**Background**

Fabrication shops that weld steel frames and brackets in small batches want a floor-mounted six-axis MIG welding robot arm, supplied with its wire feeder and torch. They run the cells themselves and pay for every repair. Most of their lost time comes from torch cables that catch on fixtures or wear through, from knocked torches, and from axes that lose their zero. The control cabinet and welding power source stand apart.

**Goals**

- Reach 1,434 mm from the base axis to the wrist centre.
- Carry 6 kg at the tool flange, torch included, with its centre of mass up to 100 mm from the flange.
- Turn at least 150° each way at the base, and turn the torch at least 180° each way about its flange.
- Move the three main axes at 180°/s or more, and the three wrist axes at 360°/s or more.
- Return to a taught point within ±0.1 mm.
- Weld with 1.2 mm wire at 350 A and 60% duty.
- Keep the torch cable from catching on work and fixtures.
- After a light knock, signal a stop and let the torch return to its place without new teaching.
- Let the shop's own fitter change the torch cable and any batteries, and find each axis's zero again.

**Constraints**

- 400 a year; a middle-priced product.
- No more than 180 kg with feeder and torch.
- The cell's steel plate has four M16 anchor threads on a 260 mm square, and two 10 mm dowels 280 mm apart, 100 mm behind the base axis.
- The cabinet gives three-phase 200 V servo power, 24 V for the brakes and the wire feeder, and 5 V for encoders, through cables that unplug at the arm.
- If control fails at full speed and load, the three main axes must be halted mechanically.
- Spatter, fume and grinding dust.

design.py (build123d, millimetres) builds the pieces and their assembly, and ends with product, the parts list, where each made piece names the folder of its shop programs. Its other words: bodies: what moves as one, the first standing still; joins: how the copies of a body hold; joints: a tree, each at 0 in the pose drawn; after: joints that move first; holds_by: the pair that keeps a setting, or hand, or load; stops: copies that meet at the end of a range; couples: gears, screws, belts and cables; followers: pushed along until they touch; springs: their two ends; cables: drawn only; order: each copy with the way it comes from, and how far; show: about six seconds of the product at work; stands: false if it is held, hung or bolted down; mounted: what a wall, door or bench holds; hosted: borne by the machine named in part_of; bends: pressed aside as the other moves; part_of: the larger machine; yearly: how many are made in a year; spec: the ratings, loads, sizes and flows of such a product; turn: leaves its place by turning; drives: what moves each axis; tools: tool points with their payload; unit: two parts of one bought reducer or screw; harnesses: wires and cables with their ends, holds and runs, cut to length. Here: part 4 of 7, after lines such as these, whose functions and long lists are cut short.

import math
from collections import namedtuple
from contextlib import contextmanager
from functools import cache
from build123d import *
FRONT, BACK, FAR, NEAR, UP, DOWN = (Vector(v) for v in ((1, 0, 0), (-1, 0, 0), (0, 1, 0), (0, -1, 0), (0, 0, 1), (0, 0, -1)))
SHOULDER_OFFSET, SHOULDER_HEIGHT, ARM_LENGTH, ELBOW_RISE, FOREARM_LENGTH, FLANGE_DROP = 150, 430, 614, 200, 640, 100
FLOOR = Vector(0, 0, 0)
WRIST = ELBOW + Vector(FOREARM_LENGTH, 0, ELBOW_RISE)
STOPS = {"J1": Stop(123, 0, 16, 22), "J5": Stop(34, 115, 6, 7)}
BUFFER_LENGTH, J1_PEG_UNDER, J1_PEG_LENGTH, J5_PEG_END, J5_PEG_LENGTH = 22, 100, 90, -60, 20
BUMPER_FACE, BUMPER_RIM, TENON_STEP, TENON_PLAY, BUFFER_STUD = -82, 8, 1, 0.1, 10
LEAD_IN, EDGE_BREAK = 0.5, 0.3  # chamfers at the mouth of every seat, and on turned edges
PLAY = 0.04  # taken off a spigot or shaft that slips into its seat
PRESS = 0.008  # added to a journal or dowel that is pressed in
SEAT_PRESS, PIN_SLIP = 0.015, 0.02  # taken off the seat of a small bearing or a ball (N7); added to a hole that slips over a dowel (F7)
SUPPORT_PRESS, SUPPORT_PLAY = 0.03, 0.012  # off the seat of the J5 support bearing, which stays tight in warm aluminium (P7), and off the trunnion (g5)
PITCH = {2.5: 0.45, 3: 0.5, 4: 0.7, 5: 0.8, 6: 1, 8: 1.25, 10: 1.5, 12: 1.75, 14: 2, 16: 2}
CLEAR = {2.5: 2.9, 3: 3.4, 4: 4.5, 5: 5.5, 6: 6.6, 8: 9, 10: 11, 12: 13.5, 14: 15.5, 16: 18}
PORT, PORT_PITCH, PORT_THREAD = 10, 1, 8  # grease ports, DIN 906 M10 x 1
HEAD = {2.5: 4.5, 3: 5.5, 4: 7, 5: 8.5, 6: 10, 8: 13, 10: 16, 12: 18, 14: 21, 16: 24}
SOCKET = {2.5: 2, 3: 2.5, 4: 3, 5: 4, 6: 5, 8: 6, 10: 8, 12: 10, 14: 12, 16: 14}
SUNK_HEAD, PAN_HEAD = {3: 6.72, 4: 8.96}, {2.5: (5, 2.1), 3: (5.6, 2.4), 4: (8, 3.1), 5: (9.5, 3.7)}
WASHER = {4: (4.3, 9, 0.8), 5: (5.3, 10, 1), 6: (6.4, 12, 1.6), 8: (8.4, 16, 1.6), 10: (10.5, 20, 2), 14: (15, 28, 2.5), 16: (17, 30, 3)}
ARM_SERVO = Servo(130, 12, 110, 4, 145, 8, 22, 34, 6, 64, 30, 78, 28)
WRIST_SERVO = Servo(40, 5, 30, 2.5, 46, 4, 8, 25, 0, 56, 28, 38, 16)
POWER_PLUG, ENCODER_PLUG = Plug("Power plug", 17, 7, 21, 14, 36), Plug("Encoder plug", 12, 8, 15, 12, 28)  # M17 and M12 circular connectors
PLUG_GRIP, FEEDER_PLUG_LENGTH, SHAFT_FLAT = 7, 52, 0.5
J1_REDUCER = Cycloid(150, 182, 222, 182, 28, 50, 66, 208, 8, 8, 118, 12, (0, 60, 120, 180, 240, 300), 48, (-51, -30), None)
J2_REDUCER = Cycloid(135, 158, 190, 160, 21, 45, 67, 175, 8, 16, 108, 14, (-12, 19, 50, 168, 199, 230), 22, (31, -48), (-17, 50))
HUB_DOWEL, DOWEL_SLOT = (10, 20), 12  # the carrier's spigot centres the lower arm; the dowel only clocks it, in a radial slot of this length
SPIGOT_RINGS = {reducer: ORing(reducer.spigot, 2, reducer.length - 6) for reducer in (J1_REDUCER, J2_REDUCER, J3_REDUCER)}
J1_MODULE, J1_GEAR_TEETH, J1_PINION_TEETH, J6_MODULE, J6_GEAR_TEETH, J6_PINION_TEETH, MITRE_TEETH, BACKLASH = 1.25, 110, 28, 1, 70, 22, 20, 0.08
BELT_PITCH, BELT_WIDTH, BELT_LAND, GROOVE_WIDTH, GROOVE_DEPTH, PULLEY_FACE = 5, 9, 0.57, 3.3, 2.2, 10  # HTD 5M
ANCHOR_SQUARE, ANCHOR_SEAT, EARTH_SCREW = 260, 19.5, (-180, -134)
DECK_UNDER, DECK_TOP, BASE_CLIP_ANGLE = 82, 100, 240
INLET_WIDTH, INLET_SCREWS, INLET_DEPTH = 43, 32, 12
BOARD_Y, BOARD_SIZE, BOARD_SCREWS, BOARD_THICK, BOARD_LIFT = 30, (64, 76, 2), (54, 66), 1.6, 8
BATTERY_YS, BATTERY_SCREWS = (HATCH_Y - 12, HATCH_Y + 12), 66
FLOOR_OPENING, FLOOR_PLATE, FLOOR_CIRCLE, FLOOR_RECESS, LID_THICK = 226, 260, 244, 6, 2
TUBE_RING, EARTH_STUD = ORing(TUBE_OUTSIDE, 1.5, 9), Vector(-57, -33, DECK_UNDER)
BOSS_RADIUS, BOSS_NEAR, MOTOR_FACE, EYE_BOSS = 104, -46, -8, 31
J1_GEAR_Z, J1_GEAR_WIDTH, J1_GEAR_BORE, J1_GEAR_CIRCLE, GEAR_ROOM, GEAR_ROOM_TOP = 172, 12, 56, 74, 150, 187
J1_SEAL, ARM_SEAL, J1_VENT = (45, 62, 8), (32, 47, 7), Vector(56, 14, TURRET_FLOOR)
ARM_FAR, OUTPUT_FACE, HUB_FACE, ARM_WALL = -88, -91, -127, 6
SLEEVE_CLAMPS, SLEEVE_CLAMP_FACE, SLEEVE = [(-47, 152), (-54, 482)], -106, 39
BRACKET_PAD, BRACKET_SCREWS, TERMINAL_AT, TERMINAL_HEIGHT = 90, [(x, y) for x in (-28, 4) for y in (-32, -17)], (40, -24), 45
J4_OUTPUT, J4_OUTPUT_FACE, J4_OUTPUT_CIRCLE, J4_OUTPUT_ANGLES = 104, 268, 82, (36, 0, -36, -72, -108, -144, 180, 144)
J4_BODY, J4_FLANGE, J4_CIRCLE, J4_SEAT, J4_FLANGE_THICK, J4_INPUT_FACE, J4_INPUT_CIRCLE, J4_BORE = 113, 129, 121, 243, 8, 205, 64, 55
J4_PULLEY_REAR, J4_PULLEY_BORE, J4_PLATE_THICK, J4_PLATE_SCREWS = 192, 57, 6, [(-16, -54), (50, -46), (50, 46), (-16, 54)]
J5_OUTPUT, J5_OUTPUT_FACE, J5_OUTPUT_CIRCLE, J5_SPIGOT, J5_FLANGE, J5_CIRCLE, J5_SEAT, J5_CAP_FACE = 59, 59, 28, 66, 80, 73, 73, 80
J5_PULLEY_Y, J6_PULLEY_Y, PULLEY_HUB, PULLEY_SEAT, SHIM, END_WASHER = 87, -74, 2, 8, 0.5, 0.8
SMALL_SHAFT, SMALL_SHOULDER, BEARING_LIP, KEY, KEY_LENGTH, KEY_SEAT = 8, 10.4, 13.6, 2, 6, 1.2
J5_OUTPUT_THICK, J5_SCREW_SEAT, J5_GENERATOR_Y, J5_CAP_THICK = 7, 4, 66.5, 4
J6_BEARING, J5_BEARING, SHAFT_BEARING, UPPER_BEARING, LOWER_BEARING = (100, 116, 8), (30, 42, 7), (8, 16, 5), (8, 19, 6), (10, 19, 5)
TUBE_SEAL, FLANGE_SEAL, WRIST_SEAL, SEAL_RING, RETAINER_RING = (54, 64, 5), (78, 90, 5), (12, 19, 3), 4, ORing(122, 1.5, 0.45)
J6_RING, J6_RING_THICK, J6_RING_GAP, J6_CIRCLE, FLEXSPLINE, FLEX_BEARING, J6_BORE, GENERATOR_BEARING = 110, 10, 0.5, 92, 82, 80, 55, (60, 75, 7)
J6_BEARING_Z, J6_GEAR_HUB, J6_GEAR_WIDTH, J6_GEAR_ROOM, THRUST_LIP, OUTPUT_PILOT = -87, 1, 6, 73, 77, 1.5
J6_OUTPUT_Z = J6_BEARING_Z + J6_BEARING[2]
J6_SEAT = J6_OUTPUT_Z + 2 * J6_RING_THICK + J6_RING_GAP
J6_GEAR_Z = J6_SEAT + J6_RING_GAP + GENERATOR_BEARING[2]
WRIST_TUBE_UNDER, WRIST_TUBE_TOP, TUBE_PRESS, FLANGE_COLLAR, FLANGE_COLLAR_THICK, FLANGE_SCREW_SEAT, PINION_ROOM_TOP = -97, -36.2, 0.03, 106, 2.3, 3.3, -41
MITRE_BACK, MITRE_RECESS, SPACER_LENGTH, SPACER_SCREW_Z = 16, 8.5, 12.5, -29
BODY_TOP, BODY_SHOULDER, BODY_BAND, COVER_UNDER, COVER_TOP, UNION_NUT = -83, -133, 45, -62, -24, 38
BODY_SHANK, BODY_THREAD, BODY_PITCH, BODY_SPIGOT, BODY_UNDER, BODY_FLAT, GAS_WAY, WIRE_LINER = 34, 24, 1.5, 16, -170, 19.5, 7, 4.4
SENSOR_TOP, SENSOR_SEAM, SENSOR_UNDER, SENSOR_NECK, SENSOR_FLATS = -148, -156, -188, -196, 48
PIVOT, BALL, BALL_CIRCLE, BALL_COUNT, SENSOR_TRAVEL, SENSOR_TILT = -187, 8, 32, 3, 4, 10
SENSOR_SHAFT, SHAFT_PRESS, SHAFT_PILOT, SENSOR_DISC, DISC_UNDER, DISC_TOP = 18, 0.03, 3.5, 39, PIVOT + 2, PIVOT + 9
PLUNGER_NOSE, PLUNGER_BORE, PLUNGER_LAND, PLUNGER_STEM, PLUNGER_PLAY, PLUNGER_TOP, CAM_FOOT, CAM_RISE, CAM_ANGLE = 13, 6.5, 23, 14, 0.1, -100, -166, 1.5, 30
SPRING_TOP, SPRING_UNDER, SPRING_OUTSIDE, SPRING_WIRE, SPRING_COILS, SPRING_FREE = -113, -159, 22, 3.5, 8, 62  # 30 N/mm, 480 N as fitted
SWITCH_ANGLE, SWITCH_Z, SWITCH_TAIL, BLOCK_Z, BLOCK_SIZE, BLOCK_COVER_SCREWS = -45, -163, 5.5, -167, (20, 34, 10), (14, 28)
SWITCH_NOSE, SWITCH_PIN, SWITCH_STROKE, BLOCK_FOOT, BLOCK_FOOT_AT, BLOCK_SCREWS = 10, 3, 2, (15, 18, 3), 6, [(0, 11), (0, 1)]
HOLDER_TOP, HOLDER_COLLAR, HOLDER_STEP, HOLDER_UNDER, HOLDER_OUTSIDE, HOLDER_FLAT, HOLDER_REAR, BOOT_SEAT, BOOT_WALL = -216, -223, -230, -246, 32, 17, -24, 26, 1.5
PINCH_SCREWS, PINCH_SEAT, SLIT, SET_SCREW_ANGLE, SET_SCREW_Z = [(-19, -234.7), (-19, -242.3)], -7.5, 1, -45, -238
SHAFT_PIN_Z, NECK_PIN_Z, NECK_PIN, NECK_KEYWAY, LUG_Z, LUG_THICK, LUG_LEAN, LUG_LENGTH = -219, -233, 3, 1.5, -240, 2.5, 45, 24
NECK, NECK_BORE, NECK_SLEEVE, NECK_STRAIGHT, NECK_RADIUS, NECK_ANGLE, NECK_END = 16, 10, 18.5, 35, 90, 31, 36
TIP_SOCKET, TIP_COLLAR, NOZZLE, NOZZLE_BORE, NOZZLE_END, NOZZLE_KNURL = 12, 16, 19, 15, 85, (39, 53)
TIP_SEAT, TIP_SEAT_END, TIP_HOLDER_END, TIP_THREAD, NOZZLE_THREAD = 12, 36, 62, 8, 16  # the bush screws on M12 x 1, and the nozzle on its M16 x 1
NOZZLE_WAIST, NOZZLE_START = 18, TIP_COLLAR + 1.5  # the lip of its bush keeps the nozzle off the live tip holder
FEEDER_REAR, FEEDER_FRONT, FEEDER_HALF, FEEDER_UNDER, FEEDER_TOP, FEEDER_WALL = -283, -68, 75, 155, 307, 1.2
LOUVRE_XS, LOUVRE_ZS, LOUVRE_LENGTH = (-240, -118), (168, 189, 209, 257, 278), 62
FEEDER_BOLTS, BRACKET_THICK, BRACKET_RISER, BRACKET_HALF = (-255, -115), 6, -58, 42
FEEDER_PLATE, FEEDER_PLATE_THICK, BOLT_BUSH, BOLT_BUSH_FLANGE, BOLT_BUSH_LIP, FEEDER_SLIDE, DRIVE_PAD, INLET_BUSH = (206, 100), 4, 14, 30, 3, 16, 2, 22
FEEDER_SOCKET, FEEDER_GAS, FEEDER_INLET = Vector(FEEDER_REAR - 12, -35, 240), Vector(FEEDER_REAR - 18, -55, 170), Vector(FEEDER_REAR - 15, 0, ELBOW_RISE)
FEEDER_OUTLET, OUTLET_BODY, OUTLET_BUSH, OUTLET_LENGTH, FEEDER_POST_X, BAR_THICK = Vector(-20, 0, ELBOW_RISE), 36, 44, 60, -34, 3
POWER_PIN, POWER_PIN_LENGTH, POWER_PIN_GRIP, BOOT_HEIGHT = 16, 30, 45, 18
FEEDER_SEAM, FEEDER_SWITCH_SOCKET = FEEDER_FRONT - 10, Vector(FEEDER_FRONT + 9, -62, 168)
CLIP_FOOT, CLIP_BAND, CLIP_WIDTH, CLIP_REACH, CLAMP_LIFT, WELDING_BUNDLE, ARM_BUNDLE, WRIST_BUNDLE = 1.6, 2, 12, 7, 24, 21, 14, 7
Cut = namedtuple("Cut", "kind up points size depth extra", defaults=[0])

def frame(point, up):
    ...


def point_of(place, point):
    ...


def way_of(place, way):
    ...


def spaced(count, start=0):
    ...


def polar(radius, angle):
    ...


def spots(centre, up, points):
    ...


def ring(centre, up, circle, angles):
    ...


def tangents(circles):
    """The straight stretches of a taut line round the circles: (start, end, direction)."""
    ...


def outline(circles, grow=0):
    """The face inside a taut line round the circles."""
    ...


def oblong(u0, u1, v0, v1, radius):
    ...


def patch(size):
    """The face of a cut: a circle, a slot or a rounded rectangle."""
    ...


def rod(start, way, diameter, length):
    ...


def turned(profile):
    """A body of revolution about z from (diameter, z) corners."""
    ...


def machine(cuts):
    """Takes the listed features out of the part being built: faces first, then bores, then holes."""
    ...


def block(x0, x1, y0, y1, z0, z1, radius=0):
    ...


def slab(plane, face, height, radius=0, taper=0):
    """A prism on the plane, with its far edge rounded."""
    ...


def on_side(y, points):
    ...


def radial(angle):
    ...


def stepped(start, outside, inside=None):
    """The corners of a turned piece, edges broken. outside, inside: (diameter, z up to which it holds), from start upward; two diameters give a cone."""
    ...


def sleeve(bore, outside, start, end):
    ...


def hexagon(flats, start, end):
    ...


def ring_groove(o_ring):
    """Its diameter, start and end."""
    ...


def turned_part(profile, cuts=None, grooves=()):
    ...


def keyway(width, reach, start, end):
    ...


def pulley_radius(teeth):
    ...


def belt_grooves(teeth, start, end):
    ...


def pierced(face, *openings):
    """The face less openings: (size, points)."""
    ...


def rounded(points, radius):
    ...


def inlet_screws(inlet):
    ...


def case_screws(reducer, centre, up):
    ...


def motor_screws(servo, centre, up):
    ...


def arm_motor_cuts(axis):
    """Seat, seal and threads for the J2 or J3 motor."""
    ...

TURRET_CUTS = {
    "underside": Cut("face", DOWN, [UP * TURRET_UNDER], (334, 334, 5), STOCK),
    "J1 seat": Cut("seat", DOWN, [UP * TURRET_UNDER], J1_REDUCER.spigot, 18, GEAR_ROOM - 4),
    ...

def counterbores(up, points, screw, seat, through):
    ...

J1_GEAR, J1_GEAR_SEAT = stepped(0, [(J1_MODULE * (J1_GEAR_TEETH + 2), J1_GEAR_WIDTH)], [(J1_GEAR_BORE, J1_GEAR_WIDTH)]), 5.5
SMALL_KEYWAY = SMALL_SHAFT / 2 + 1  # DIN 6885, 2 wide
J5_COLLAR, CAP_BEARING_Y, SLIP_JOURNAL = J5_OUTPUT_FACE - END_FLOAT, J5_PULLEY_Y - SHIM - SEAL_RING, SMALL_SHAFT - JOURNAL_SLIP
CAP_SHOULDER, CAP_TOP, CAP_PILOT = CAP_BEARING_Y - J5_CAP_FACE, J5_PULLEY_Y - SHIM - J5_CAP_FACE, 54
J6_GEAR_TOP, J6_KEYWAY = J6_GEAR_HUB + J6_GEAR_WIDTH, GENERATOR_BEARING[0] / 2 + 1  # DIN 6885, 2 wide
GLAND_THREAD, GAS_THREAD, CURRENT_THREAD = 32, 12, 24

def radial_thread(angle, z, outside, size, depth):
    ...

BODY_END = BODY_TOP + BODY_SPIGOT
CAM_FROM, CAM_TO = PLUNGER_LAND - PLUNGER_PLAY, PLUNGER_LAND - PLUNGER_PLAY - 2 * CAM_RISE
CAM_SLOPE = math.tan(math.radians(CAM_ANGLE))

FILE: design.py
def make_sensor_spring():
    with BuildPart() as spring:
        add(sleeve(SPRING_OUTSIDE - 2 * SPRING_WIRE, SPRING_OUTSIDE, 0, SPRING_TOP - SPRING_UNDER))
    return spring.part


# The holder slips onto the sensor shaft's pilot, where its upper pin finds the keyway, and is then pressed home.
# Its near half is slit free and clamps the neck, whose keyway takes the lower pin
HOLDER_SHAPE = [(0, 0, HOLDER_OUTSIDE / 2), (4, HOLDER_FLAT - 4, 4), (-8, HOLDER_FLAT - 4, 4), (HOLDER_REAR + 2, 6, 2), (HOLDER_REAR + 2, -6, 2)]
NECK_HOLDER = stepped(HOLDER_UNDER, [(51, HOLDER_COLLAR), (BOOT_SEAT, HOLDER_TOP)], [(NECK + 0.05, HOLDER_STEP), (SENSOR_SHAFT, HOLDER_TOP)])
NECK_HOLDER_CUTS = {
    "outline": Cut("around", DOWN, [UP * HOLDER_UNDER], [(x, -y, r) for x, y, r in HOLDER_SHAPE[::-1]], HOLDER_COLLAR - HOLDER_UNDER + 0.5, 52),
    "cross slit": Cut("slit", DOWN, [Vector(x, SLIT / 2 - 25, HOLDER_STEP + EDGE_BREAK - SLIT) for x in (45, -52)], 50, SLIT),
    "slit": Cut("slit", NEAR, on_side(-SLIT / 2, [(HOLDER_REAR - 28, HOLDER_UNDER - 6), (HOLDER_REAR + 4, HOLDER_UNDER - 6)]), 50, SLIT),
    "head seats": Cut("pad", NEAR, on_side(PINCH_SEAT, [(PINCH_SCREWS[0][0] - 2.2, HOLDER_UNDER + 11)]), (12, 36, 5.5), HOLDER_OUTSIDE / 2 + PINCH_SEAT),
    "pinch holes": Cut("drill", NEAR, on_side(PINCH_SEAT, PINCH_SCREWS), CLEAR[4], -PINCH_SEAT - SLIT / 2),
    "pinch threads": Cut("tap", NEAR, on_side(-SLIT / 2, PINCH_SCREWS), 4, 14),
    "set screw": radial_thread(SET_SCREW_ANGLE, SET_SCREW_Z, HOLDER_OUTSIDE, 5, 10.5),
    "lug thread": radial_thread(90, LUG_Z, 2 * HOLDER_FLAT, 6, 12),
    "pin holes": Cut("ream", FAR, [Vector(0, HOLDER_FLAT, z) for z in (SHAFT_PIN_Z, NECK_PIN_Z)], NECK_PIN, 11),
}


def make_neck_holder():
    return turned_part(NECK_HOLDER, NECK_HOLDER_CUTS)


TIP_WAY = DOWN.rotate(Axis.Y, NECK_ANGLE)
BEND_START = UP * (HOLDER_STEP - NECK_STRAIGHT)
BEND_END = BEND_START + (BACK + FRONT.rotate(Axis.Y, NECK_ANGLE)) * NECK_RADIUS
TIP_START = BEND_END + TIP_WAY * (NECK_END - TIP_SOCKET)


def neck_tube(bore, outside, top, end):
    with BuildPart() as tube:
        with BuildLine() as path:
            Line(UP * top, BEND_START)
            TangentArc(BEND_START, BEND_END, tangent=DOWN)
            Line(BEND_END, BEND_END + TIP_WAY * end)
        with BuildSketch(Plane.XY.offset(top)):
            Circle(outside / 2)
            Circle(bore / 2, mode=Mode.SUBTRACT)
        sweep(path=path.line)
    return tube.part


NECK_CUTS = {"keyway": Cut("pocket", FAR, [Vector(0, NECK / 2, HOLDER_STEP)], (NECK_PIN + PIN_SLIP, 12, (NECK_PIN + PIN_SLIP) / 2), NECK_KEYWAY)}


def make_swan_neck():
    with BuildPart() as neck:
        add(neck_tube(NECK_BORE, NECK, HOLDER_STEP, NECK_END))
        machine(NECK_CUTS)
    return neck.part


TIP_HOLDER = stepped(0, [(NOZZLE, TIP_COLLAR), (TIP_SEAT, TIP_SEAT_END), (10, TIP_HOLDER_END)], [(NECK + 0.1, TIP_SOCKET), (5, TIP_HOLDER_END)])
TIP_RELIEF = (TIP_SEAT - 1.4, TIP_COLLAR, TIP_COLLAR + 3)
TIP_HOLDER_CUTS = {"tip thread": Cut("tap", UP, [UP * TIP_HOLDER_END], 6, 10), "gas way": Cut("drill", DOWN, [UP * TIP_SOCKET], 6.2, TIP_SEAT_END + 10 - TIP_SOCKET),
                   "gas holes": Cut("drill", FRONT, [Vector(5, 0, TIP_SEAT_END + 8)], 3, 11), "brazing hole": Cut("drill", FAR, [Vector(0, NOZZLE / 2, TIP_SOCKET / 2)], 5, 3)}


def make_tip_holder():
    way = TIP_HOLDER_CUTS["gas way"]
    with BuildPart() as holder:
        add(turned_part(TIP_HOLDER, TIP_HOLDER_CUTS, [TIP_RELIEF]))
        with Locations(UP * (TIP_SOCKET + way.depth)):  # the drill's point leads the liner in
            Cone(way.size / 2, 0, 0.3 * way.size, align=(Align.CENTER, Align.CENTER, Align.MIN), mode=Mode.SUBTRACT)
    return holder.part


GAS_NOZZLE = stepped(NOZZLE_START, [(NOZZLE_WAIST, NOZZLE_KNURL[0]), (NOZZLE + 0.5, NOZZLE_KNURL[1]), ((NOZZLE - 0.5, NOZZLE - 1.5), NOZZLE_END)], [(NOZZLE_BORE, NOZZLE_END)])
NOZZLE_CUTS = {"thread": Cut("port", DOWN, [UP * NOZZLE_START], NOZZLE_THREAD, TIP_SEAT_END + 2 - NOZZLE_START)}


def make_nozzle():
    return turned_part(GAS_NOZZLE, NOZZLE_CUTS)


# ---------------------------------------------------------------- standard parts

def joined(solids, less=(), cuts=None):
    with BuildPart() as part:
        add(solids)
        if less:
            add(less, mode=Mode.SUBTRACT)
        machine(cuts or {})
    return part.part


def shank(d, length):
    return [(0, -length), (d - PITCH[d] * 0.6, -length), (d, PITCH[d] * 0.3 - length)]


def make_cap_screw(d, length):
    return joined(turned([*shank(d, length), (d, 0), (HEAD[d], 0), (HEAD[d], 0.9 * d), (HEAD[d] - 0.2 * d, d), (0, d)]), [hexagon(SOCKET[d], 0.45 * d, d)])


def make_anchor_screw():  # its length in the cell's base plate is left off
    return make_cap_screw(16, ANCHOR_SEAT + WASHER[16][2])


def make_pan_screw(d, length):
    head, high = PAN_HEAD[d]
    cross = [block(-a * d, a * d, -b * d, b * d, high / 2, high) for a, b in ((0.5, 0.1), (0.1, 0.5))]
    return joined(turned([*shank(d, length), (d, 0), (head, 0), (head, 0.55 * high), (0.85 * head, 0.85 * high), (0.6 * head, high), (0, high)]), cross)


def make_countersunk_screw(d, length):
    return joined(turned([*shank(d, length), (d, (d - SUNK_HEAD[d]) / 2), (SUNK_HEAD[d], 0), (0, 0)]), [hexagon(SOCKET[d] - 0.5, -0.4 * d, 0)])


def make_set_screw(d, length):
    return joined(turned([*shank(d, length), (d, 0), (0, 0)]), [hexagon(d / 2, -d / 2, 0)])


def make_washer(bore, outside, thickness):
    return joined(sleeve(bore, outside, 0, thickness))


def make_o_ring(o_ring):
    return joined(Solid.make_torus((o_ring.outside - o_ring.cord) / 2, o_ring.cord / 2))


def make_nut_m5():
    return joined([hexagon(8, 0, 4.7), sleeve(0, 7.2, 4.7, 6.2)], [sleeve(0, 5, 0, 6.2)])


def make_dowel(d, length):
    return turned_part(stepped(0, [(d + PRESS, length)]))


def make_key():
    return joined(slab(frame(FRONT * (SMALL_SHAFT / 2 - KEY_SEAT), FRONT), patch((KEY, KEY_LENGTH, KEY / 2)), KEY))


def make_grease_plug():
    return joined(sleeve(0, PORT, -PORT_THREAD, 0), [hexagon(5, -4, 0)])


def make_bearing_ring(size, race, outer):
    """The balls or rollers are drawn as a band on the inner ring, which runs in the outer ring's track"""
    bore, outside, width = size
    gap = PLAY if outer else 0
    track = [(race + 2 * gap, 0.3 * width - gap), (race + 0.4 * (outside - race) + 2 * gap, 0.7 * width + gap), (race + 2 * gap, width)]
    return turned_part(stepped(0, [(outside, width)], track) if outer else stepped(0, track, [(bore, width)]))


def make_seal(bore, seat, width):
    outside, wall = seat + 0.2, min(1.5, 0.3 * width)
    return joined(turned([(bore + 2 * wall, 0), (outside, 0), (outside, width), (outside - 2 * wall, width), (outside - 2 * wall, wall), (bore + 4 * wall, wall),
                          (bore + 2.6 * wall, width - 1), (bore, width - 1), (bore, width - 1 - wall)]))


def make_seal_ring():
    return turned_part(stepped(0, [(WRIST_SEAL[0], SEAL_RING - 0.8), ((WRIST_SEAL[0], WRIST_SEAL[0] - 0.9), SEAL_RING)], [(SMALL_SHAFT, SEAL_RING)]))


def clip_centre(bundle):
    return Vector(CLIP_REACH + CLIP_BAND + bundle / 2, 0, CLIP_BAND + bundle / 2)


def make_p_clip(bundle):
    start = clip_centre(bundle) + NEAR * CLIP_WIDTH / 2
    return joined([block(-6, start.X, -CLIP_WIDTH / 2, CLIP_WIDTH / 2, 0, CLIP_FOOT), rod(start, FAR, bundle + 2 * CLIP_BAND, CLIP_WIDTH)],
                  [rod(start, FAR, bundle, CLIP_WIDTH), rod(FLOOR, UP, 5.3, CLIP_FOOT)])


def make_sleeve_clamp():
    start = Vector(0, -CLIP_WIDTH / 2, CLAMP_LIFT)
    return joined([rod(start, FAR, SLEEVE + 2, CLIP_WIDTH), hexagon(10, 0, 5), sleeve(0, 6, -9, 0)], [rod(start, FAR, SLEEVE, CLIP_WIDTH)])


def make_board_standoff():
    return joined(hexagon(5.5, 0, BOARD_LIFT), [sleeve(0, 3, 0, BOARD_LIFT)])


def make_lock_nut(d, flats):
    return joined(hexagon(flats, 0, 5), [sleeve(0, d, 0, 5)])


def make_gland():
    """Its seal has a hole for the cable and one for the hose, drawn as one"""
    dome = turned([(0, 7), (31, 7), (31, 10), (34, 10), (34, 26), (32, 30), (26, 33), (0, 33)])
    return joined([sleeve(0, GLAND_THREAD, -9, 0), hexagon(36, 0, 7), dome, hexagon(36, 10, 23)], [sleeve(0, WELDING_BUNDLE, -9, 33)])


def make_grommet(bore, hole, wall):
    return joined(turned(stepped(-1.5, [(hole + 4, 0), (hole, wall), (hole + 1.5, wall + 1.5)], [(bore, wall + 1.5)])))


def make_buffer(stop):
    return joined(sleeve(stop.peg + 0.1, stop.buffer - 0.1, 0, BUFFER_LENGTH))


def make_stop_buffer(bumper):
    return joined([slab(Plane.XY, patch(bumper.buffer), bumper.cushion, 1.5), sleeve(0, bumper.stud, -BUFFER_STUD, 0)])


def make_gas_inlet():
    return joined([turned([(0, -20), (6, -20), (6, -9), (GAS_THREAD, -9), (GAS_THREAD, 0), (0, 0)]), hexagon(17, 0, 6), sleeve(0, 16, 6, 18)], [sleeve(0, 4, -20, 8), sleeve(0, 9, 8, 18)])


def make_current_socket():
    return joined(turned([(0, -22), (15, -22), (15, -10), (CURRENT_THREAD, -10), (CURRENT_THREAD, 0), (32, 0), (30, 4), (13, 4), (13, -8), (0, -8)]))


def inlet_pins(inlet):
    return [(24 * ((u + 0.5) / inlet.columns - 0.5), (inlet.length - 31) * ((v + 0.5) / inlet.rows - 0.5)) for v in range(inlet.rows) for u in range(inlet.columns)]


def make_heavy_duty_socket(inlet):
    """With four pegs for the levers of the cable's hood"""
    length = inlet.length
    pegs = [rod((-INLET_WIDTH / 2 - 6, v * (length / 2 - 15), 20), FRONT, 8, INLET_WIDTH + 12) for v in (-1, 1)]
    return joined([slab(Plane.XY, patch((INLET_WIDTH, length + 20, 4)), 4), slab(Plane.XY, patch((INLET_WIDTH, length, 5)), 28, 1), slab(Plane.XY, patch((34, length - 9, 3)), -INLET_DEPTH), *pegs],
                  [slab(Plane.XY.offset(18), patch((36, length - 7, 3)), 10), *(rod((u - inlet.y, v), UP, CLEAR[4], 4) for u, v in inlet_screws(inlet)), *(rod((*p, 10), UP, 2, 8) for p in inlet_pins(inlet))])


def make_battery():
    return joined([slab(Plane.XY, patch((18, BATTERY_SCREWS + 8, 3)), 2), slab(Plane.XY, patch((17, 56, 3)), 17, 2.5)], [rod((0, v * BATTERY_SCREWS / 2), UP, CLEAR[3], 2) for v in (-1, 1)])


def make_terminal_insulator():
    return joined([hexagon(32, 8, TERMINAL_HEIGHT - 8), sleeve(0, 30, 0, TERMINAL_HEIGHT), sleeve(0, 8, -16, 0)], [sleeve(0, 8, TERMINAL_HEIGHT - 15, TERMINAL_HEIGHT)])


def make_motor_pulley(teeth, bore, flanges=2):
    radius = pulley_radius(teeth)
    rims = [sleeve(0, 2 * radius + 5, z, z + 1) for z in (-1, PULLEY_FACE)[:flanges]]
    return joined([sleeve(0, 2 * radius, 0, PULLEY_FACE), *rims, sleeve(0, bore + 12, -8, -1)],
                  [*belt_grooves(teeth, 0, PULLEY_FACE), sleeve(0, bore, -8, PULLEY_FACE + 1)], motor_pulley_cuts(bore))


def motor_pulley_cuts(bore):
    return {"set screw": Cut("tap", FAR, [Vector(0, bore / 2 + 6, -4.5)], 4, 7, 7.5)}


def make_belt(belt):
    """Round the driven pulley at the origin and the motor's on +x; its teeth are drawn on the free spans"""
    wheels = [(0, 0, pulley_radius(belt.driven)), (belt.centres, 0, pulley_radius(belt.driver))]
    with BuildPart() as band:
        with BuildSketch():
            add(outline(wheels, 1.7))
            add(outline(wheels), mode=Mode.SUBTRACT)
            teeth = [(start + way * s, way) for start, end, way in tangents(wheels) for s in range(15, int((end - start).length) - 13, BELT_PITCH)]
            add([Face(Wire.make_polygon([p + way * u + UP.cross(way) * v for u, v in ((-1.6, -0.5), (1.6, -0.5), (0.8, 2), (-0.8, 2))])) for p, way in teeth])
        extrude(amount=BELT_WIDTH / 2, both=True)
    return band.part


def make_mitre_gear():
    """Module 1, with its apex at the origin; the curved teeth are drawn straight, with flanks of two facets"""
    cone, lean = MITRE_TEETH / math.sqrt(2), math.sqrt(0.5)
    tooth = [Vector((cone + rise) * lean, way * half, (cone - rise) * lean) for way in (1, -1) for rise, half in ((-1.5, 0.92), (0, 0.73), (1, 0.3))[::way]]
    inner, root = 1 - 4 / cone, ((cone - 1.25) * lean, (cone + 1.25) * lean)
    one = Solid.make_loft([Wire.make_polygon([p * share for p in tooth]) for share in (inner, 1)], ruled=True)
    body = turned([(0, root[1] * inner), (2 * root[0] * inner, root[1] * inner), (2 * root[0], root[1]), (2 * root[0], 11.5), (15, 11.5), (15, MITRE_BACK - 0.3),
                   (10.6, MITRE_BACK - 0.3), (10.6, MITRE_BACK), (0, MITRE_BACK)])
    return joined([body, *(one.rotate(Axis.Z, a) for a in spaced(MITRE_TEETH, 90 / MITRE_TEETH))],
                  [sleeve(0, 11.6, 0, MITRE_RECESS), sleeve(0, SMALL_SHAFT, MITRE_RECESS, MITRE_BACK), keyway(KEY, SMALL_KEYWAY, MITRE_RECESS, MITRE_BACK)])


# ---------------------------------------------------------------- servo motors, on their mounting face with the shaft down

def servo_length(servo):
    return servo.stator + servo.brake + servo.encoder


def servo_section(servo, inset=0):
    """The frame, with its corners hollowed for the screws."""
    side_length = servo.square - 2 * inset
    return pierced(patch((side_length, side_length, 0.22 * side_length)), (HEAD[servo.screw] + 4 + servo.square // 8, [polar(servo.circle / 2 + servo.square // 16, a) for a in spaced(4, 45)]))


def servo_sockets(servo):
    """Mouth and way out of the power socket and of the encoder socket."""
    if servo is WRIST_SERVO:
        return [(Vector(x, 0, servo_length(servo) + 2), UP) for x in (6, -8)]
    return [(Vector(servo.square / 2 + 12, 0, servo.stator + servo.brake / 2), FRONT), (Vector(servo.cap / 2 + 10, 0, servo_length(servo) - servo.encoder / 2), FRONT)]


def stator_cuts(servo):
    kind, size = ("tap", servo.screw) if servo is WRIST_SERVO else ("drill", CLEAR[servo.screw])
    return {"screw holes": Cut(kind, DOWN, motor_screws(servo, FLOOR, UP), size, servo.flange)}


def make_stator(servo):
    journal, room = servo.shaft + 3 + 2 * PLAY, 0.55 * servo.square
    frames = [slab(Plane.XY.offset(z), servo_section(servo, inset), top - z) for z, top, inset in ((servo.flange, 2 * servo.flange, 0), (2 * servo.flange, servo.stator, 1))]
    return joined([slab(Plane.XY, patch((servo.square, servo.square, servo.square // 12)), servo.flange), sleeve(0, servo.pilot - PLAY, -servo.step, 0), *frames],
                  [sleeve(0, journal, -servo.step, 2 * servo.flange), sleeve(0, room, 2 * servo.flange, servo.stator)], stator_cuts(servo))


def rotor_cuts(servo):
    return {"end thread": Cut("tap", DOWN, [DOWN * servo.reach], 6, 17)} if servo.key else {}


def make_rotor(servo):
    shoulder = -5 if servo.key else -servo.step
    shaft = turned(stepped(-servo.reach, [(servo.shaft - PLAY, shoulder), (servo.shaft + 3, 2 * servo.flange + 0.2), (0.55 * servo.square - 1, servo.stator - 0.2),
                                          (servo.shaft + 3, servo.stator + servo.brake), (6, servo_length(servo) - 8)]))
    key = [keyway(servo.key - PLAY, servo.shaft / 2 + 2, 2 - servo.reach, -8)] if servo.key else []
    flat = [] if servo.key else [block(-servo.shaft, servo.shaft, -servo.shaft, SHAFT_FLAT - servo.shaft / 2, -servo.reach, -5)]
    return joined([shaft, *key], flat, rotor_cuts(servo))


def make_brake(servo):
    mouth, out = servo_sockets(servo)[0]
    socket = [] if servo is WRIST_SERVO else [rod(mouth, -out, POWER_PLUG.thread, 14), slab(frame(mouth - out * 13, out), patch((26, 26, 3)), 4)]
    return joined([slab(Plane.XY.offset(servo.stator), servo_section(servo), servo.brake), *socket], [sleeve(0, servo.shaft + 3 + 2 * PLAY, 0, servo_length(servo))])


def make_encoder(servo):
    start, ((power, _), (mouth, out)) = servo.stator + servo.brake, servo_sockets(servo)
    sockets = [slab(Plane(p), patch(size), -3) for p, size in ((power, (9, 12, 1)), (mouth, (6, 18, 1)))] if servo is WRIST_SERVO else [rod(mouth, -out, ENCODER_PLUG.thread, 13)]
    return joined([slab(Plane.XY.offset(start).rotated((0, 0, 180)), patch(servo.cap), servo.encoder, 3), *sockets], [sleeve(0, 7, start, servo_length(servo) - 7)])


def make_angled_plug(size):
    with BuildPart() as housing:
        add(turned(stepped(-PLUG_GRIP, [(size.outside, 3), (size.outside - 1, size.height + size.outside / 2)])))
        add([rod(UP * size.height, FRONT, size.outside - 3, size.reach - 8), rod(UP * size.height, FRONT, size.outside - 7, size.reach)])
        add(sleeve(0, size.thread, -PLUG_GRIP, 0), mode=Mode.SUBTRACT)
    return housing.part


def make_feeder_plug():
    steps = [(POWER_PLUG.outside, 10), (POWER_PLUG.outside - 2, FEEDER_PLUG_LENGTH - 10), (POWER_PLUG.outside - 6, FEEDER_PLUG_LENGTH)]
    return joined(turned(stepped(-PLUG_GRIP, steps)), [sleeve(0, POWER_PLUG.thread, -PLUG_GRIP, 0)])


# ---------------------------------------------------------------- reducers, on their output face

def case_cuts(reducer):
    return {"screw holes": Cut("drill", UP, case_screws(reducer, UP * reducer.seat, UP), CLEAR[reducer.screw], reducer.seat - reducer.front)}


def make_cycloid_case(reducer):
    bore = reducer.output + PLAY
    return turned_part(stepped(4, [(reducer.body, reducer.front), (reducer.flange, reducer.seat), (reducer.spigot - PLAY, reducer.length)],
                               [(bore, reducer.front), (bore + 8, reducer.seat), (bore, reducer.length)]), case_cuts(reducer), [ring_groove(SPIGOT_RINGS[reducer])])


def carrier_cuts(reducer):
    dowel = {"dowel hole": Cut("ream", DOWN, spots(FLOOR, DOWN, [reducer.dowel]), HUB_DOWEL[0], HUB_DOWEL[1] / 2)} if reducer.dowel else {}
    return {"bolt threads": Cut("tap", DOWN, ring(FLOOR, DOWN, reducer.bolt_circle, reducer.bolt_angles), reducer.bolt, reducer.bolt + 10),
            "grease way": Cut("drill", DOWN, spots(FLOOR, DOWN, [reducer.port]), 6, reducer.length), **dowel}


def make_cycloid_carrier(reducer):
    outside, top = reducer.output - PLAY, reducer.length - 1
    inside = [(reducer.bore, 57.9), (96, 62), (90 + 2 * PLAY, top)] if reducer is J1_REDUCER else [(reducer.bore, top - 24), (ARM_SEAL[0] + 4, top)]
    return turned_part(stepped(0, [(outside, reducer.front + PLAY), (outside + 8, reducer.seat - PLAY), (outside, top)], inside), carrier_cuts(reducer))


J1_INPUT_CUTS = {"gear threads": Cut("tap", UP, ring(UP * (J1_GEAR_Z - DECK_TOP), UP, J1_GEAR_CIRCLE, spaced(6)), 5, 11)}


def make_j1_input():
    top = J1_GEAR_Z - DECK_TOP
    return turned_part(stepped(58, [(95, 61.9), (90, top), (J1_GEAR_BORE - PLAY, top + 6)], [(J1_REDUCER.bore, top + 6)]), J1_INPUT_CUTS)


INPUT_GEAR_END = -ARM_SERVO.reach - 35


def make_input_gear():
    """The reducer's own input gear, on the motor's shaft."""
    body = turned(stepped(INPUT_GEAR_END, [(J2_REDUCER.bore - 1, -ARM_SERVO.reach - 4), (ARM_SEAL[0], -5.5)], [(CLEAR[6], -ARM_SERVO.reach), (ARM_SERVO.shaft, -5.5)]))
    return joined(body, [keyway(ARM_SERVO.key, ARM_SERVO.shaft / 2 + 2.8, -ARM_SERVO.reach, 0)])


J4_FLANGE_AT, J4_INPUT_AT = J4_OUTPUT_FACE - J4_SEAT, J4_OUTPUT_FACE - J4_INPUT_FACE
J4_OUTPUT_CUTS = {"threads": Cut("tap", DOWN, ring(FLOOR, DOWN, J4_OUTPUT_CIRCLE, J4_OUTPUT_ANGLES), 5, 12)}
J4_INPUT_CUTS = {"threads": Cut("tap", UP, ring(UP * J4_INPUT_AT, UP, J4_INPUT_CIRCLE, spaced(6)), 3, 9)}


def make_j4_case():
    return turned_part(stepped(5, [(J4_BODY - 1, J4_FLANGE_AT - J4_FLANGE_THICK), (J4_FLANGE, J4_FLANGE_AT), (J4_BODY - PLAY, 58)],
                               [(J4_OUTPUT + PLAY, 9), (J4_OUTPUT + 4, 16 + PLAY), (72 + 2 * PLAY, 30), (84, 46), (72 + 2 * PLAY, 58)]),
                       {"screw holes": Cut("drill", UP, ring(UP * J4_FLANGE_AT, UP, J4_CIRCLE, spaced(8)), CLEAR[4], J4_FLANGE_THICK)})


def make_j4_output():
    return turned_part(stepped(0, [(J4_OUTPUT - PLAY, 9 + PLAY), (J4_OUTPUT + 3, 16)], [(J4_BORE, 16)]), J4_OUTPUT_CUTS)


def make_j4_generator():
    return turned_part(stepped(16.3, [(72, 30 + PLAY), (83, 46 - PLAY), (72, J4_INPUT_AT), (J4_PULLEY_BORE - PLAY, J4_INPUT_AT + 2)], [(J4_BORE, J4_INPUT_AT + 2)]), J4_INPUT_CUTS)


def make_j5_case():
    seat, top = J5_SEAT - J5_OUTPUT_FACE, J5_CAP_FACE - J5_OUTPUT_FACE
    return turned_part(stepped(3.5, [(J5_SPIGOT - PLAY, seat), (J5_FLANGE, top)], [(J5_OUTPUT + PLAY, 5), (J5_OUTPUT + 3, J5_OUTPUT_THICK + PLAY), (CAP_PILOT, top)]),
                       {"screw holes": Cut("drill", UP, ring(UP * top, UP, J5_CIRCLE, spaced(8)), CLEAR[3], top - seat)})


def make_j5_output():
    """Its screws stand in the floor of the flexspline's cup, and go in before the wave generator."""
    return turned_part(stepped(0, [(J5_OUTPUT - SUPPORT_PLAY, 5 + PLAY), (J5_OUTPUT + 2, J5_OUTPUT_THICK)], [(BEARING_LIP, J5_OUTPUT_THICK)]),
                       counterbores(UP, ring(UP * J5_OUTPUT_THICK, UP, J5_OUTPUT_CIRCLE, spaced(8)), 4, J5_SCREW_SEAT, J5_OUTPUT_THICK))


def make_j5_generator():
    start, end = J5_GENERATOR_Y - J5_OUTPUT_FACE, CAP_BEARING_Y - SHAFT_BEARING[2] - J5_OUTPUT_FACE
    return joined(turned(stepped(start, [(40, start + 10), (SMALL_SHOULDER, end)], [(SMALL_SHAFT + PLAY, end)])), [keyway(KEY, SMALL_KEYWAY, start, start + 9)])

J6_RING_AT, J6_RING_TOP, J6_GEAR_AT = J6_RING_THICK + J6_RING_GAP, J6_SEAT - J6_OUTPUT_Z, J6_GEAR_Z - J6_OUTPUT_Z
FLEX_FROM, FLEX_TO, J6_KEY_AT = OUTPUT_PILOT + 1, J6_RING_TOP - 1, J6_GEAR_AT + J6_GEAR_TOP / 2
J6_OUTPUT_CUTS = {"threads": Cut("tap", DOWN, ring(FLOOR, UP, J6_CIRCLE, spaced(8)), 3, 7)}


def make_j6_ring():
    """Each spline has a hardened lip that keeps the flexspline in line."""
    return turned_part(stepped(J6_RING_AT, [(J6_RING - PLAY, J6_RING_TOP)], [(FLEXSPLINE + PLAY, FLEX_TO + 0.2), (THRUST_LIP, J6_RING_TOP)]),
                       counterbores(DOWN, ring(UP * J6_RING_AT, UP, J6_CIRCLE, spaced(6)), 3, FLANGE_SCREW_SEAT, J6_RING_THICK))


def make_j6_output():
    return turned_part(stepped(0, [(FLANGE_COLLAR, 0.5), (J6_RING - PLAY, J6_RING_THICK)], [(FLEXSPLINE, OUTPUT_PILOT + 0.2), (THRUST_LIP, FLEX_FROM), (FLEXSPLINE, J6_RING_THICK)]), J6_OUTPUT_CUTS)


def make_j6_flexspline():
    return joined(sleeve(FLEX_BEARING + PLAY, FLEXSPLINE, FLEX_FROM, FLEX_TO))


def make_j6_generator():
    """A hollow shaft, with its cam and flexible bearing between two journals."""
    journal, top = GENERATOR_BEARING[0] + PRESS, J6_GEAR_AT + J6_GEAR_TOP
    steps = [(journal, OUTPUT_PILOT), (64, FLEX_FROM + 1), (FLEX_BEARING, FLEX_TO - 1), (64, J6_GEAR_AT - GENERATOR_BEARING[2]), (journal, top)]
    return turned_part(stepped(OUTPUT_PILOT - GENERATOR_BEARING[2], steps, [(J6_BORE, top)]),
                       {"key seat": Cut("pocket", FRONT, [Vector(journal / 2, 0, J6_KEY_AT)], (KEY, KEY_LENGTH, KEY / 2), KEY_SEAT)})


# ---------------------------------------------------------------- wire feeder, about J3, and the torch's bought parts

def feeder_box(inset):
    half, under, top = FEEDER_HALF - inset, FEEDER_UNDER + inset, FEEDER_TOP - inset
    section = rounded([(-half, under), (half, under), (half, top - 12), (half - 14, top), (14 - half, top), (-half, top - 12)], 3 - inset)
    return slab(frame(FRONT * (FEEDER_REAR + inset), FRONT), section, FEEDER_FRONT - FEEDER_REAR - 2 * inset)


def make_feeder_case():
    louvres = [Vector(x, -FEEDER_HALF, z) for x in LOUVRE_XS for z in LOUVRE_ZS]
    hood = Solid.make_loft([Wire.make_polygon([(-length, 0.5, z), (-length + 1.5 * out, -out, z), (length - 1.5 * out, -out, z), (length, 0.5, z)])
                            for z, length, out in ((-2, LOUVRE_LENGTH / 2 + 4, 5), (3, LOUVRE_LENGTH / 2 + 3, 4), (8, LOUVRE_LENGTH / 2, 0.2))], ruled=True)
    with BuildPart() as case:
        add(feeder_box(0))
        add([Pos(p) * hood for p in louvres])
        add([feeder_box(FEEDER_WALL), *(block(p.X - LOUVRE_LENGTH / 2 + 3, p.X + LOUVRE_LENGTH / 2 - 3, p.Y - 3, p.Y + 2, p.Z - 5, p.Z + 2) for p in louvres)], mode=Mode.SUBTRACT)
        add((feeder_box(-1) - feeder_box(0.5)) & block(FEEDER_SEAM, FEEDER_SEAM + 1, -100, 100, 0, 400), mode=Mode.SUBTRACT)  # the front panel's edge, and its screws
        add([slab(frame((FEEDER_SEAM - 8, out.Y * FEEDER_HALF, z), out), patch(8), 2.5, 1.5) for out in (NEAR, FAR) for z in (FEEDER_UNDER + 6, FEEDER_TOP - 18)])
        add([rod(FEEDER_SWITCH_SOCKET, BACK, 8, 9), rod(FEEDER_SWITCH_SOCKET + BACK * 7.5, BACK, 13, 1.5)])
        add([rod(FEEDER_SOCKET, FRONT, POWER_PLUG.thread, 12), slab(frame(FEEDER_SOCKET + FRONT * 9, FRONT), patch((30, 30, 3)), 3)])
        add([rod(FEEDER_OUTLET, BACK, OUTLET_BUSH, OUTLET_LENGTH), rod(FEEDER_GAS, FRONT, 12, 25), rod(FEEDER_INLET, FRONT, INLET_BUSH, 25), *(rod((x, 0, FEEDER_UNDER), UP, BOLT_BUSH + 6, 2) for x in FEEDER_BOLTS)],
            mode=Mode.SUBTRACT)
    return case.part


FEEDER_FLOOR, ROLL_SPOTS = FEEDER_UNDER + FEEDER_WALL + DRIVE_PAD, [(x, ELBOW_RISE + way * 15.5) for x in (-171, -137) for way in (-1, 1)]
FEEDER_DRIVE_CUTS = {"bolt threads": Cut("tap", DOWN, [Vector(x, 0, FEEDER_FLOOR) for x in FEEDER_BOLTS], 10, 14, 14.5)}


def make_feeder_drive():
    """Foot, drive plate, wire inlet and gear motor"""
    return joined([block(-270, -100, -12, 30, FEEDER_FLOOR, FEEDER_FLOOR + 10), *(rod((x, 0, FEEDER_FLOOR), UP, 20, 14) for x in FEEDER_BOLTS), block(-200, -85, 8, 30, FEEDER_FLOOR + 2, 262, 4), rod((-142, 30, 232), FAR, 76, 34),
                   rod((-165, 42, 262), BACK, 58, 105), rod(FEEDER_INLET, FRONT, 16, 108), block(-202, -188, -10, 10, 165, 212)],
                  [rod(FEEDER_INLET, FRONT, 3, 112), *(rod(p, FAR, 10, 20) for p in on_side(0, ROLL_SPOTS))], FEEDER_DRIVE_CUTS)


def make_drive_pad():
    return joined([block(-275, -80, -17, 35, FEEDER_FLOOR - DRIVE_PAD, FEEDER_FLOOR), *(rod((x, 0, FEEDER_UNDER), UP, BOLT_BUSH + 6, DRIVE_PAD) for x in FEEDER_BOLTS)],
                  [rod((x, 0, FEEDER_UNDER), UP, BOLT_BUSH, 5) for x in FEEDER_BOLTS])


def make_inlet_bush():
    return joined([rod(FEEDER_INLET, FRONT, INLET_BUSH, 22), rod((FEEDER_REAR, 0, ELBOW_RISE), BACK, INLET_BUSH + 8, 3)], [rod(FEEDER_INLET, FRONT, 16, 22)])


def make_feed_roll():
    return turned_part(stepped(-20, [(10, -8), (26, -5), (30, -0.6), (29, 0.6), (30, 5), (12, 10)]))


def make_gas_valve():
    return joined([rod(FEEDER_GAS, FRONT, 12, 22), block(FEEDER_REAR + FEEDER_WALL, FEEDER_REAR + 36, FEEDER_GAS.Y - 12, FEEDER_GAS.Y + 12, FEEDER_GAS.Z - 10, FEEDER_GAS.Z + 36, 3)],
                  [rod(FEEDER_GAS, FRONT, 4, 20)])


BAR_UNDER = BRACKET_PAD + BRACKET_THICK + TERMINAL_HEIGHT
OUTLET_POST, PIN_SCREW = Vector(FEEDER_POST_X, 0, BAR_UNDER + BAR_THICK), Vector(FEEDER_POST_X, 0, ELBOW_RISE + OUTLET_BODY / 2)
OUTLET_CUTS = {"current thread": Cut("tap", DOWN, [OUTLET_POST], 8, 16), "clamp thread": Cut("tap", UP, [PIN_SCREW], 8, 13)}


def make_feeder_outlet():
    return joined([rod(FEEDER_OUTLET, BACK, OUTLET_BODY, OUTLET_LENGTH), rod(OUTLET_POST, UP, 20, ELBOW_RISE - OUTLET_POST.Z)],
                  [rod(FEEDER_OUTLET, BACK, POWER_PIN, POWER_PIN_LENGTH + 1), rod(FEEDER_OUTLET, BACK, 3, OUTLET_LENGTH)], OUTLET_CUTS)


def make_outlet_bush():
    """Keeps the welding current off the feeder's case, and shrouds the outlet and its post"""
    wall, post = Vector(FEEDER_FRONT, 0, ELBOW_RISE), ELBOW_RISE - OUTLET_POST.Z
    return joined([rod(wall, FRONT, OUTLET_BUSH + 10, 5), rod(FEEDER_OUTLET, BACK, OUTLET_BUSH, OUTLET_LENGTH - 2), rod(OUTLET_POST + UP * 0.5, UP, 25, post)],
                  [rod(FEEDER_OUTLET, BACK, OUTLET_BODY, OUTLET_LENGTH), rod(OUTLET_POST, UP, 20, post), rod(PIN_SCREW + DOWN * 2, UP, 9, 8)])


def make_power_pin():
    """The torch cable's feeder end, slim enough to pass the wrist and the J4 bore"""
    return turned_part(stepped(-POWER_PIN_LENGTH, [(POWER_PIN - PLAY, 0), (30, POWER_PIN_GRIP)], [(WIRE_LINER, POWER_PIN_GRIP)]))


def make_screw_cap():
    return joined(slab(Plane.XY, patch(22), 13, 3), [sleeve(0, 17, 0, 2), sleeve(0, HEAD[8] - 0.4, 2, 10)])


def make_terminal_boot():
    """Grips the terminal's screw, and roofs the lug"""
    return joined(slab(Plane.XY, outline([(0, 0, 13), (16, 0, 12)]), BOOT_HEIGHT, 4),
                  [slab(Plane.XY, outline([(0, 0, 10), (30, 0, 10)]), 5), block(8.5, 30, -9, 9, 0, BOOT_HEIGHT - 3), sleeve(0, HEAD[8] - 0.4, 5, 13)])


def make_cable_end():
    """The torch cable's insulated end; the union nut draws its flange onto the torch body."""
    return turned_part(stepped(BODY_END, [(BODY_THREAD - 2, BODY_END + 3), (18, COVER_UNDER), (46, COVER_TOP - 10), (41, COVER_TOP - 6), (45, COVER_TOP)], [(GAS_WAY, COVER_TOP)]))


def make_cable_nut():
    nut = turned(stepped(BODY_TOP + 1, [(UNION_NUT, COVER_UNDER - 0.2)], [(BODY_THREAD, BODY_END + 3), (18.2, COVER_UNDER - 0.2)]))
    lock_screw = frame(radial(30) * UNION_NUT / 2 + UP * (BODY_TOP + 8), radial(30)).location
    return joined([nut, lock_screw * sleeve(0, HEAD[4], -1, 4)], [lock_screw * hexagon(SOCKET[4], 2, 4)])


# The middle of the switch pin's round end, which rests on the plunger's cone
PIN_NOSE = CAM_FROM / 2 + (CAM_FOOT - SWITCH_Z) * CAM_SLOPE + SWITCH_PIN / 2 * math.hypot(1, CAM_SLOPE) - SENSOR_FLATS / 2


def make_collision_switch():
    """With its lock nut, which sets the trip point."""
    return joined(turned(stepped(-SWITCH_NOSE, [(8, 0), (11, 3), (8, SWITCH_TAIL)])), [sleeve(0, SWITCH_PIN + 0.1, -SWITCH_NOSE, -6), sleeve(0, 5, -6, SWITCH_STROKE - 4)])


def make_switch_pin():
    with BuildPart() as pin:
        add([sleeve(0, SWITCH_PIN, PIN_NOSE, -6), sleeve(0, 4.9, -6, -4)])
        with Locations(UP * PIN_NOSE):
            Sphere(SWITCH_PIN / 2)
    return pin.part


def make_ball():
    return joined(Solid.make_sphere(BALL / 2))


BOOT_WAIST, BOOT_WIRE = (17.5, -10), 1.2


def make_boot():
    fold, end, seat = HOLDER_TOP - SENSOR_NECK - 1, HOLDER_COLLAR - SENSOR_NECK, BOOT_SEAT / 2
    with BuildPart() as boot:
        with BuildSketch(Plane.XZ):
            with BuildLine():
                ThreePointArc((17.5, 0), (22, -5), BOOT_WAIST)
                ThreePointArc(BOOT_WAIST, (20.5, -15.5), (17.5, fold))
                Polyline((17.5, fold), (seat + BOOT_WALL, fold), (seat + BOOT_WALL, end), (seat - 0.2, end), (seat - 0.2, fold + 1.5), (16.5, fold + 1.5), (18.5, -15.5), (15.5, -10),
                         (20, -5), (15.5, -3), (15.5, 0), (17.5, 0))
            make_face()
        revolve(axis=Axis.Z)
    return boot.part


def make_boot_ring():
    return joined(Solid.make_torus(BOOT_WAIST[0] + 1.4, BOOT_WIRE / 2))


def make_boot_band():
    bore = BOOT_SEAT + 2 * BOOT_WALL - 0.3
    return joined([sleeve(bore, bore + 1.2, 0, 5), block(-bore / 2 - 3, -bore / 2, -3, 3, 0, 5)], [block(-bore / 2 - 2.4, -bore / 2 - 0.8, -2.4, 2.4, 0, 5)])


def make_jumper_lug():
    """A flat tube lug, crimped on both leads"""
    barrel = slab(frame((LUG_LENGTH, 0, 4.5), BACK), patch((17, 9, 4.5)), 13)
    return joined([slab(Plane.XY, outline(oblong(-7, LUG_LENGTH - 10, -7, 7, 4)), LUG_THICK), barrel], [sleeve(0, WASHER[6][0], 0, LUG_THICK)])


def make_neck_sleeve():
    return neck_tube(NECK - 0.5, NECK_SLEEVE, HOLDER_UNDER, NECK_END - TIP_SOCKET)


def make_body_sleeve():
    """Covers the live band of the torch body, between the clamp and the sensor case"""
    return joined(sleeve(BODY_BAND - 0.4, SENSOR_FLATS, SENSOR_TOP, BODY_SHOULDER + 1))


def make_collar_sleeve():
    """Covers the tip holder's live collar, from the neck's sleeve to the lip of the nozzle's bush"""
    return joined(sleeve(NOZZLE - 0.4, NOZZLE + 2.6, -3, TIP_COLLAR + 1))


def make_nozzle_bush():
    return joined([sleeve(TIP_SEAT, outside, TIP_COLLAR, end) for outside, end in ((NOZZLE_THREAD, TIP_SEAT_END), (NOZZLE_WAIST, NOZZLE_START))])


def make_contact_tip():
    return joined(turned([(1.3, -TIP_THREAD), (6, -TIP_THREAD), (6, 0), (8, 0), (8, 14), (5, 20), (1.3, 20)]))


# ---------------------------------------------------------------- putting it together

PLACES, BODIES, JOINS, BENCHES, SCREWS, O_RINGS = {}, {}, [], [[]], {}, {}
# Every screw and plug goes in with medium thread locker, and the faces between castings, motors and reducers that have no O-ring get liquid gasket
STANDARDS = {"cap": "ISO4762", "pan": "ISO7045", "countersunk": "ISO10642", "set": "ISO4026"}


def xyz(vector):
    return [round(v, 3) + 0 for v in Vector(vector)]


def at(point, up=UP, turn=0):
    return frame(point, up).location * Rot(0, 0, turn)


def copy_of(name, body, place):
    PLACES.setdefault(name, []).append(place)
    BODIES.setdefault(body, []).append(f"{name}-{len(PLACES[name])}")
    return BODIES[body][-1]


def step(copies, way, travel, **how):
    BENCHES[-1].append({"put": copies, **(how or {"from": xyz(way), "travel": travel})})
    return copies


def put(name, body, places, way=None, travel=60, join=None, **how):
    """Copies of one piece, which come in along their own axis unless a way is given."""
    places = places if isinstance(places, list) else [places]
    copies = [copy_of(name, body, place) for place in places]
    JOINS.extend([copy, *join] for copy in copies if join)
    return step(copies, way or way_of(places[0], UP), travel, **how)[0]


def put_unit(name, parts, place, way, travel=100):
    return step([copy_of(f"{name} {part}", body, place) for part, body in parts.items()], way, travel)


@contextmanager
def bench(name, way=None, travel=None, **how):
    BENCHES.append([])
    yield
    steps = BENCHES.pop()
    BENCHES[-1].append({"group": name, "steps": steps})
    step(["@" + name], way, travel, **how)


def screws(kind, d, length, body, points, up, washer=False, **how):
    if washer:
        put(f"Painted washer M{d}" if "painted" in kind else f"Washer M{d}", body, [at(p, up) for p in points], travel=20, **how)
    name = f"{kind.capitalize()} screw M{d}x{length}"
    SCREWS[name] = (kind, d, length)
    return put(name, body, [at(p + up * (WASHER[d][2] if washer else 0), up) for p in points], travel=length + 20, **how)


def fasten(kind, length, body, origin, threads, grip, washer=False):
    """Screws in the threads of a piece at that place, through grip mm of what they hold."""
    place = origin if isinstance(origin, Location) else Pos(origin)
    return screws(kind, threads.size, length, body, [point_of(place, p + threads.up * grip) for p in threads.points], way_of(place, threads.up), washer)


def plug(body, origin, ports):
    put("Grease plug", body, [at(origin + p - ports.up, ports.up) for p in ports.points], travel=30)


def o_ring(name, body, place, size, way):
    O_RINGS[name] = size
    put(name, body, place * Pos(UP * size.level), way, 130)


def bearing(name, housing, shaft, place, way, seat=None, journal=None, travel=30):
    outer, inner = put_unit(name, {"outer ring": housing, "inner ring": shaft}, place, way, travel)
    JOINS.extend([ring_copy, other, "press"] for ring_copy, other in ((outer, seat), (inner, journal)) if other)


def clip(bundle, body, point, up, toward, length=10, washer=False, kind="P-clip", **how):
    """A P-clip and its screw; gives the harness's hold."""
    place = Plane(point, x_dir=toward, z_dir=up).location
    copy = put(f"{kind} {bundle}", body, place, travel=12, **how)
    screws("pan", 5, length, body, [point + up * CLIP_FOOT], up, washer)
    return {"by": copy, "at": xyz(point_of(place, clip_centre(bundle))), "along": xyz(way_of(place, FAR))}


def sleeve_clamp(body, point, slope):
    place = at(point, NEAR, slope - 90)
    return {"by": put("Sleeve clamp", body, place), "at": xyz(point + NEAR * CLAMP_LIFT), "along": xyz(way_of(place, FAR))}


def servo(name, body, rotor, place):
    return put_unit(name, {"stator": body, "rotor": rotor, "brake": body, "encoder": body}, place, UP)


def motor_pulley(belt, bore, body, place):
    put(f"Motor pulley {belt.driver}T", body, place, travel=30)
    fasten("set", 6, body, place, motor_pulley_cuts(bore)["set screw"], -SHAFT_FLAT)


def shaft_end(body, point, up, **how):
    put("End washer", body, at(point, up), travel=20, **how)
    screws("cap", 3, 8, body, [point + up * END_WASHER], up)


def key(body, shaft, level):
    put("Key", body, shaft * Pos(UP * level), way_of(shaft, FRONT), 10)


def wrist_pulley(body, shaft, level):
    put("Seal ring", body, shaft * Pos(UP * (level - SHIM - SEAL_RING)), travel=20)  # it enters the seal from behind, with the lip
    put("Shim", body, shaft * Pos(UP * (level - SHIM)), travel=20)
    key(body, shaft, level + PULLEY_SEAT / 2)
    put("Wrist pulley", body, shaft * Pos(UP * level), travel=20)
    shaft_end(body, point_of(shaft, UP * (level + PULLEY_SEAT)), way_of(shaft, UP))


def arm_reducer(joint, body, reducer, place):
    with bench(f"{joint} reducer", NEAR, 100):
        put_unit(f"{joint} reducer", {"case": body, "carrier": "lower arm"}, place, NEAR)
        o_ring(f"{joint} O-ring", body, place, SPIGOT_RINGS[reducer], FAR)
        put("Dowel 10x20", "lower arm", place * Pos(carrier_cuts(reducer)["dowel hole"].points[0] + DOWN * HUB_DOWEL[1] / 2), NEAR, 20, (f"{joint} reducer carrier-1", "press"))


def hub_screws(reducer, place, length):
    fasten("painted cap", length, "lower arm", place, carrier_cuts(reducer)["bolt threads"], OUTPUT_FACE - HUB_FACE - 1 - WASHER[reducer.bolt][2], washer=True)


def small_plugs(body, cuts, word, sunk):
    for name, cut in cuts.items():
        if word in name:
            fasten("painted set", 6, body, WRIST, cut, -sunk)


def arm_motor(joint, body, axis, turn):
    place = MOTORS[joint] = at(axis + FAR * MOTOR_FACE, FAR, turn)
    with bench(f"{joint} motor", FAR, 200):
        servo("Arm motor", body, f"{joint} rotor", place)
        put(f"{joint} reducer input gear", f"{joint} rotor", place, NEAR)
        fasten("cap", 50, f"{joint} rotor", place, rotor_cuts(ARM_SERVO)["end thread"], -INPUT_GEAR_END - ARM_SERVO.reach)
    fasten("cap", 25, body, FLOOR, arm_motor_cuts(axis)["motor threads"], ARM_SERVO.flange)


def wrist_motor(joint, spot, out, pulley_y, belt, threads):
    place = MOTORS[joint] = at(WRIST + spot, -out)
    level = FAR * pulley_y + out * PULLEY_HUB
    with bench(f"{joint} motor", out, 140):
        servo("Wrist motor", "forearm", f"{joint} rotor", place)
        put("Wrist motor plate", "forearm", at(WRIST + spot, out))
        fasten("cap", 6, "forearm", place, stator_cuts(WRIST_SERVO)["screw holes"], LID_THICK)
        motor_pulley(belt, WRIST_SERVO.shaft, f"{joint} rotor", at(WRIST + Vector(spot.X, 0, spot.Z) + level, out))
    put(f"{joint} belt", "forearm", Plane(WRIST + level + out * PULLEY_FACE / 2, x_dir=(spot.X, 0, spot.Z), z_dir=out).location, in_place="wound")  # looped on
    return fasten("cap", 10, "forearm", WRIST, threads, LID_THICK, washer=True)


MOTORS, HOLDS = {}, {}

# J1
put("Base", "base", at(FLOOR))
with bench("turret", UP, 100):
    put("Turret", "turret", at(FLOOR))
    put("J1 seal", "turret", at(UP * (GEAR_ROOM_TOP + J1_SEAL[2]), DOWN), join=("Turret-1", "press"))
    with bench("J1 reducer", DOWN, 60):
        put_unit("J1 reducer", {"case": "turret", "carrier": "base", "input sleeve": "J1 input"}, at(UP * DECK_TOP), UP)
        o_ring("J1 O-ring", "turret", at(UP * DECK_TOP), SPIGOT_RINGS[J1_REDUCER], UP)
        put("J1 gear", "J1 input", at(UP * J1_GEAR_Z))
        fasten("cap", 16, "J1 input", UP * DECK_TOP, J1_INPUT_CUTS["gear threads"], J1_GEAR_WIDTH - J1_GEAR_SEAT)
    fasten("cap", 35, "turret", FLOOR, TURRET_CUTS["J1 threads"], J1_REDUCER.seat - J1_REDUCER.front)
    put("J1 stop peg", "turret", at((STOPS["J1"].radius, 0, J1_PEG_UNDER)), DOWN, J1_PEG_LENGTH + 10, join=("Turret-1", "press"))
    put("J1 buffer", "turret", PLACES["J1 stop peg"][0], DOWN, join=("J1 stop peg-1", "glue"))
fasten("cap", 35, "base", UP * DECK_TOP, carrier_cuts(J1_REDUCER)["bolt threads"], DECK_TOP - DECK_UNDER)
with bench("guide tube", DOWN, 210):
    put("Guide tube", "base", at(UP * DECK_UNDER))
    o_ring("Tube O-ring", "base", at(UP * DECK_UNDER), TUBE_RING, UP)
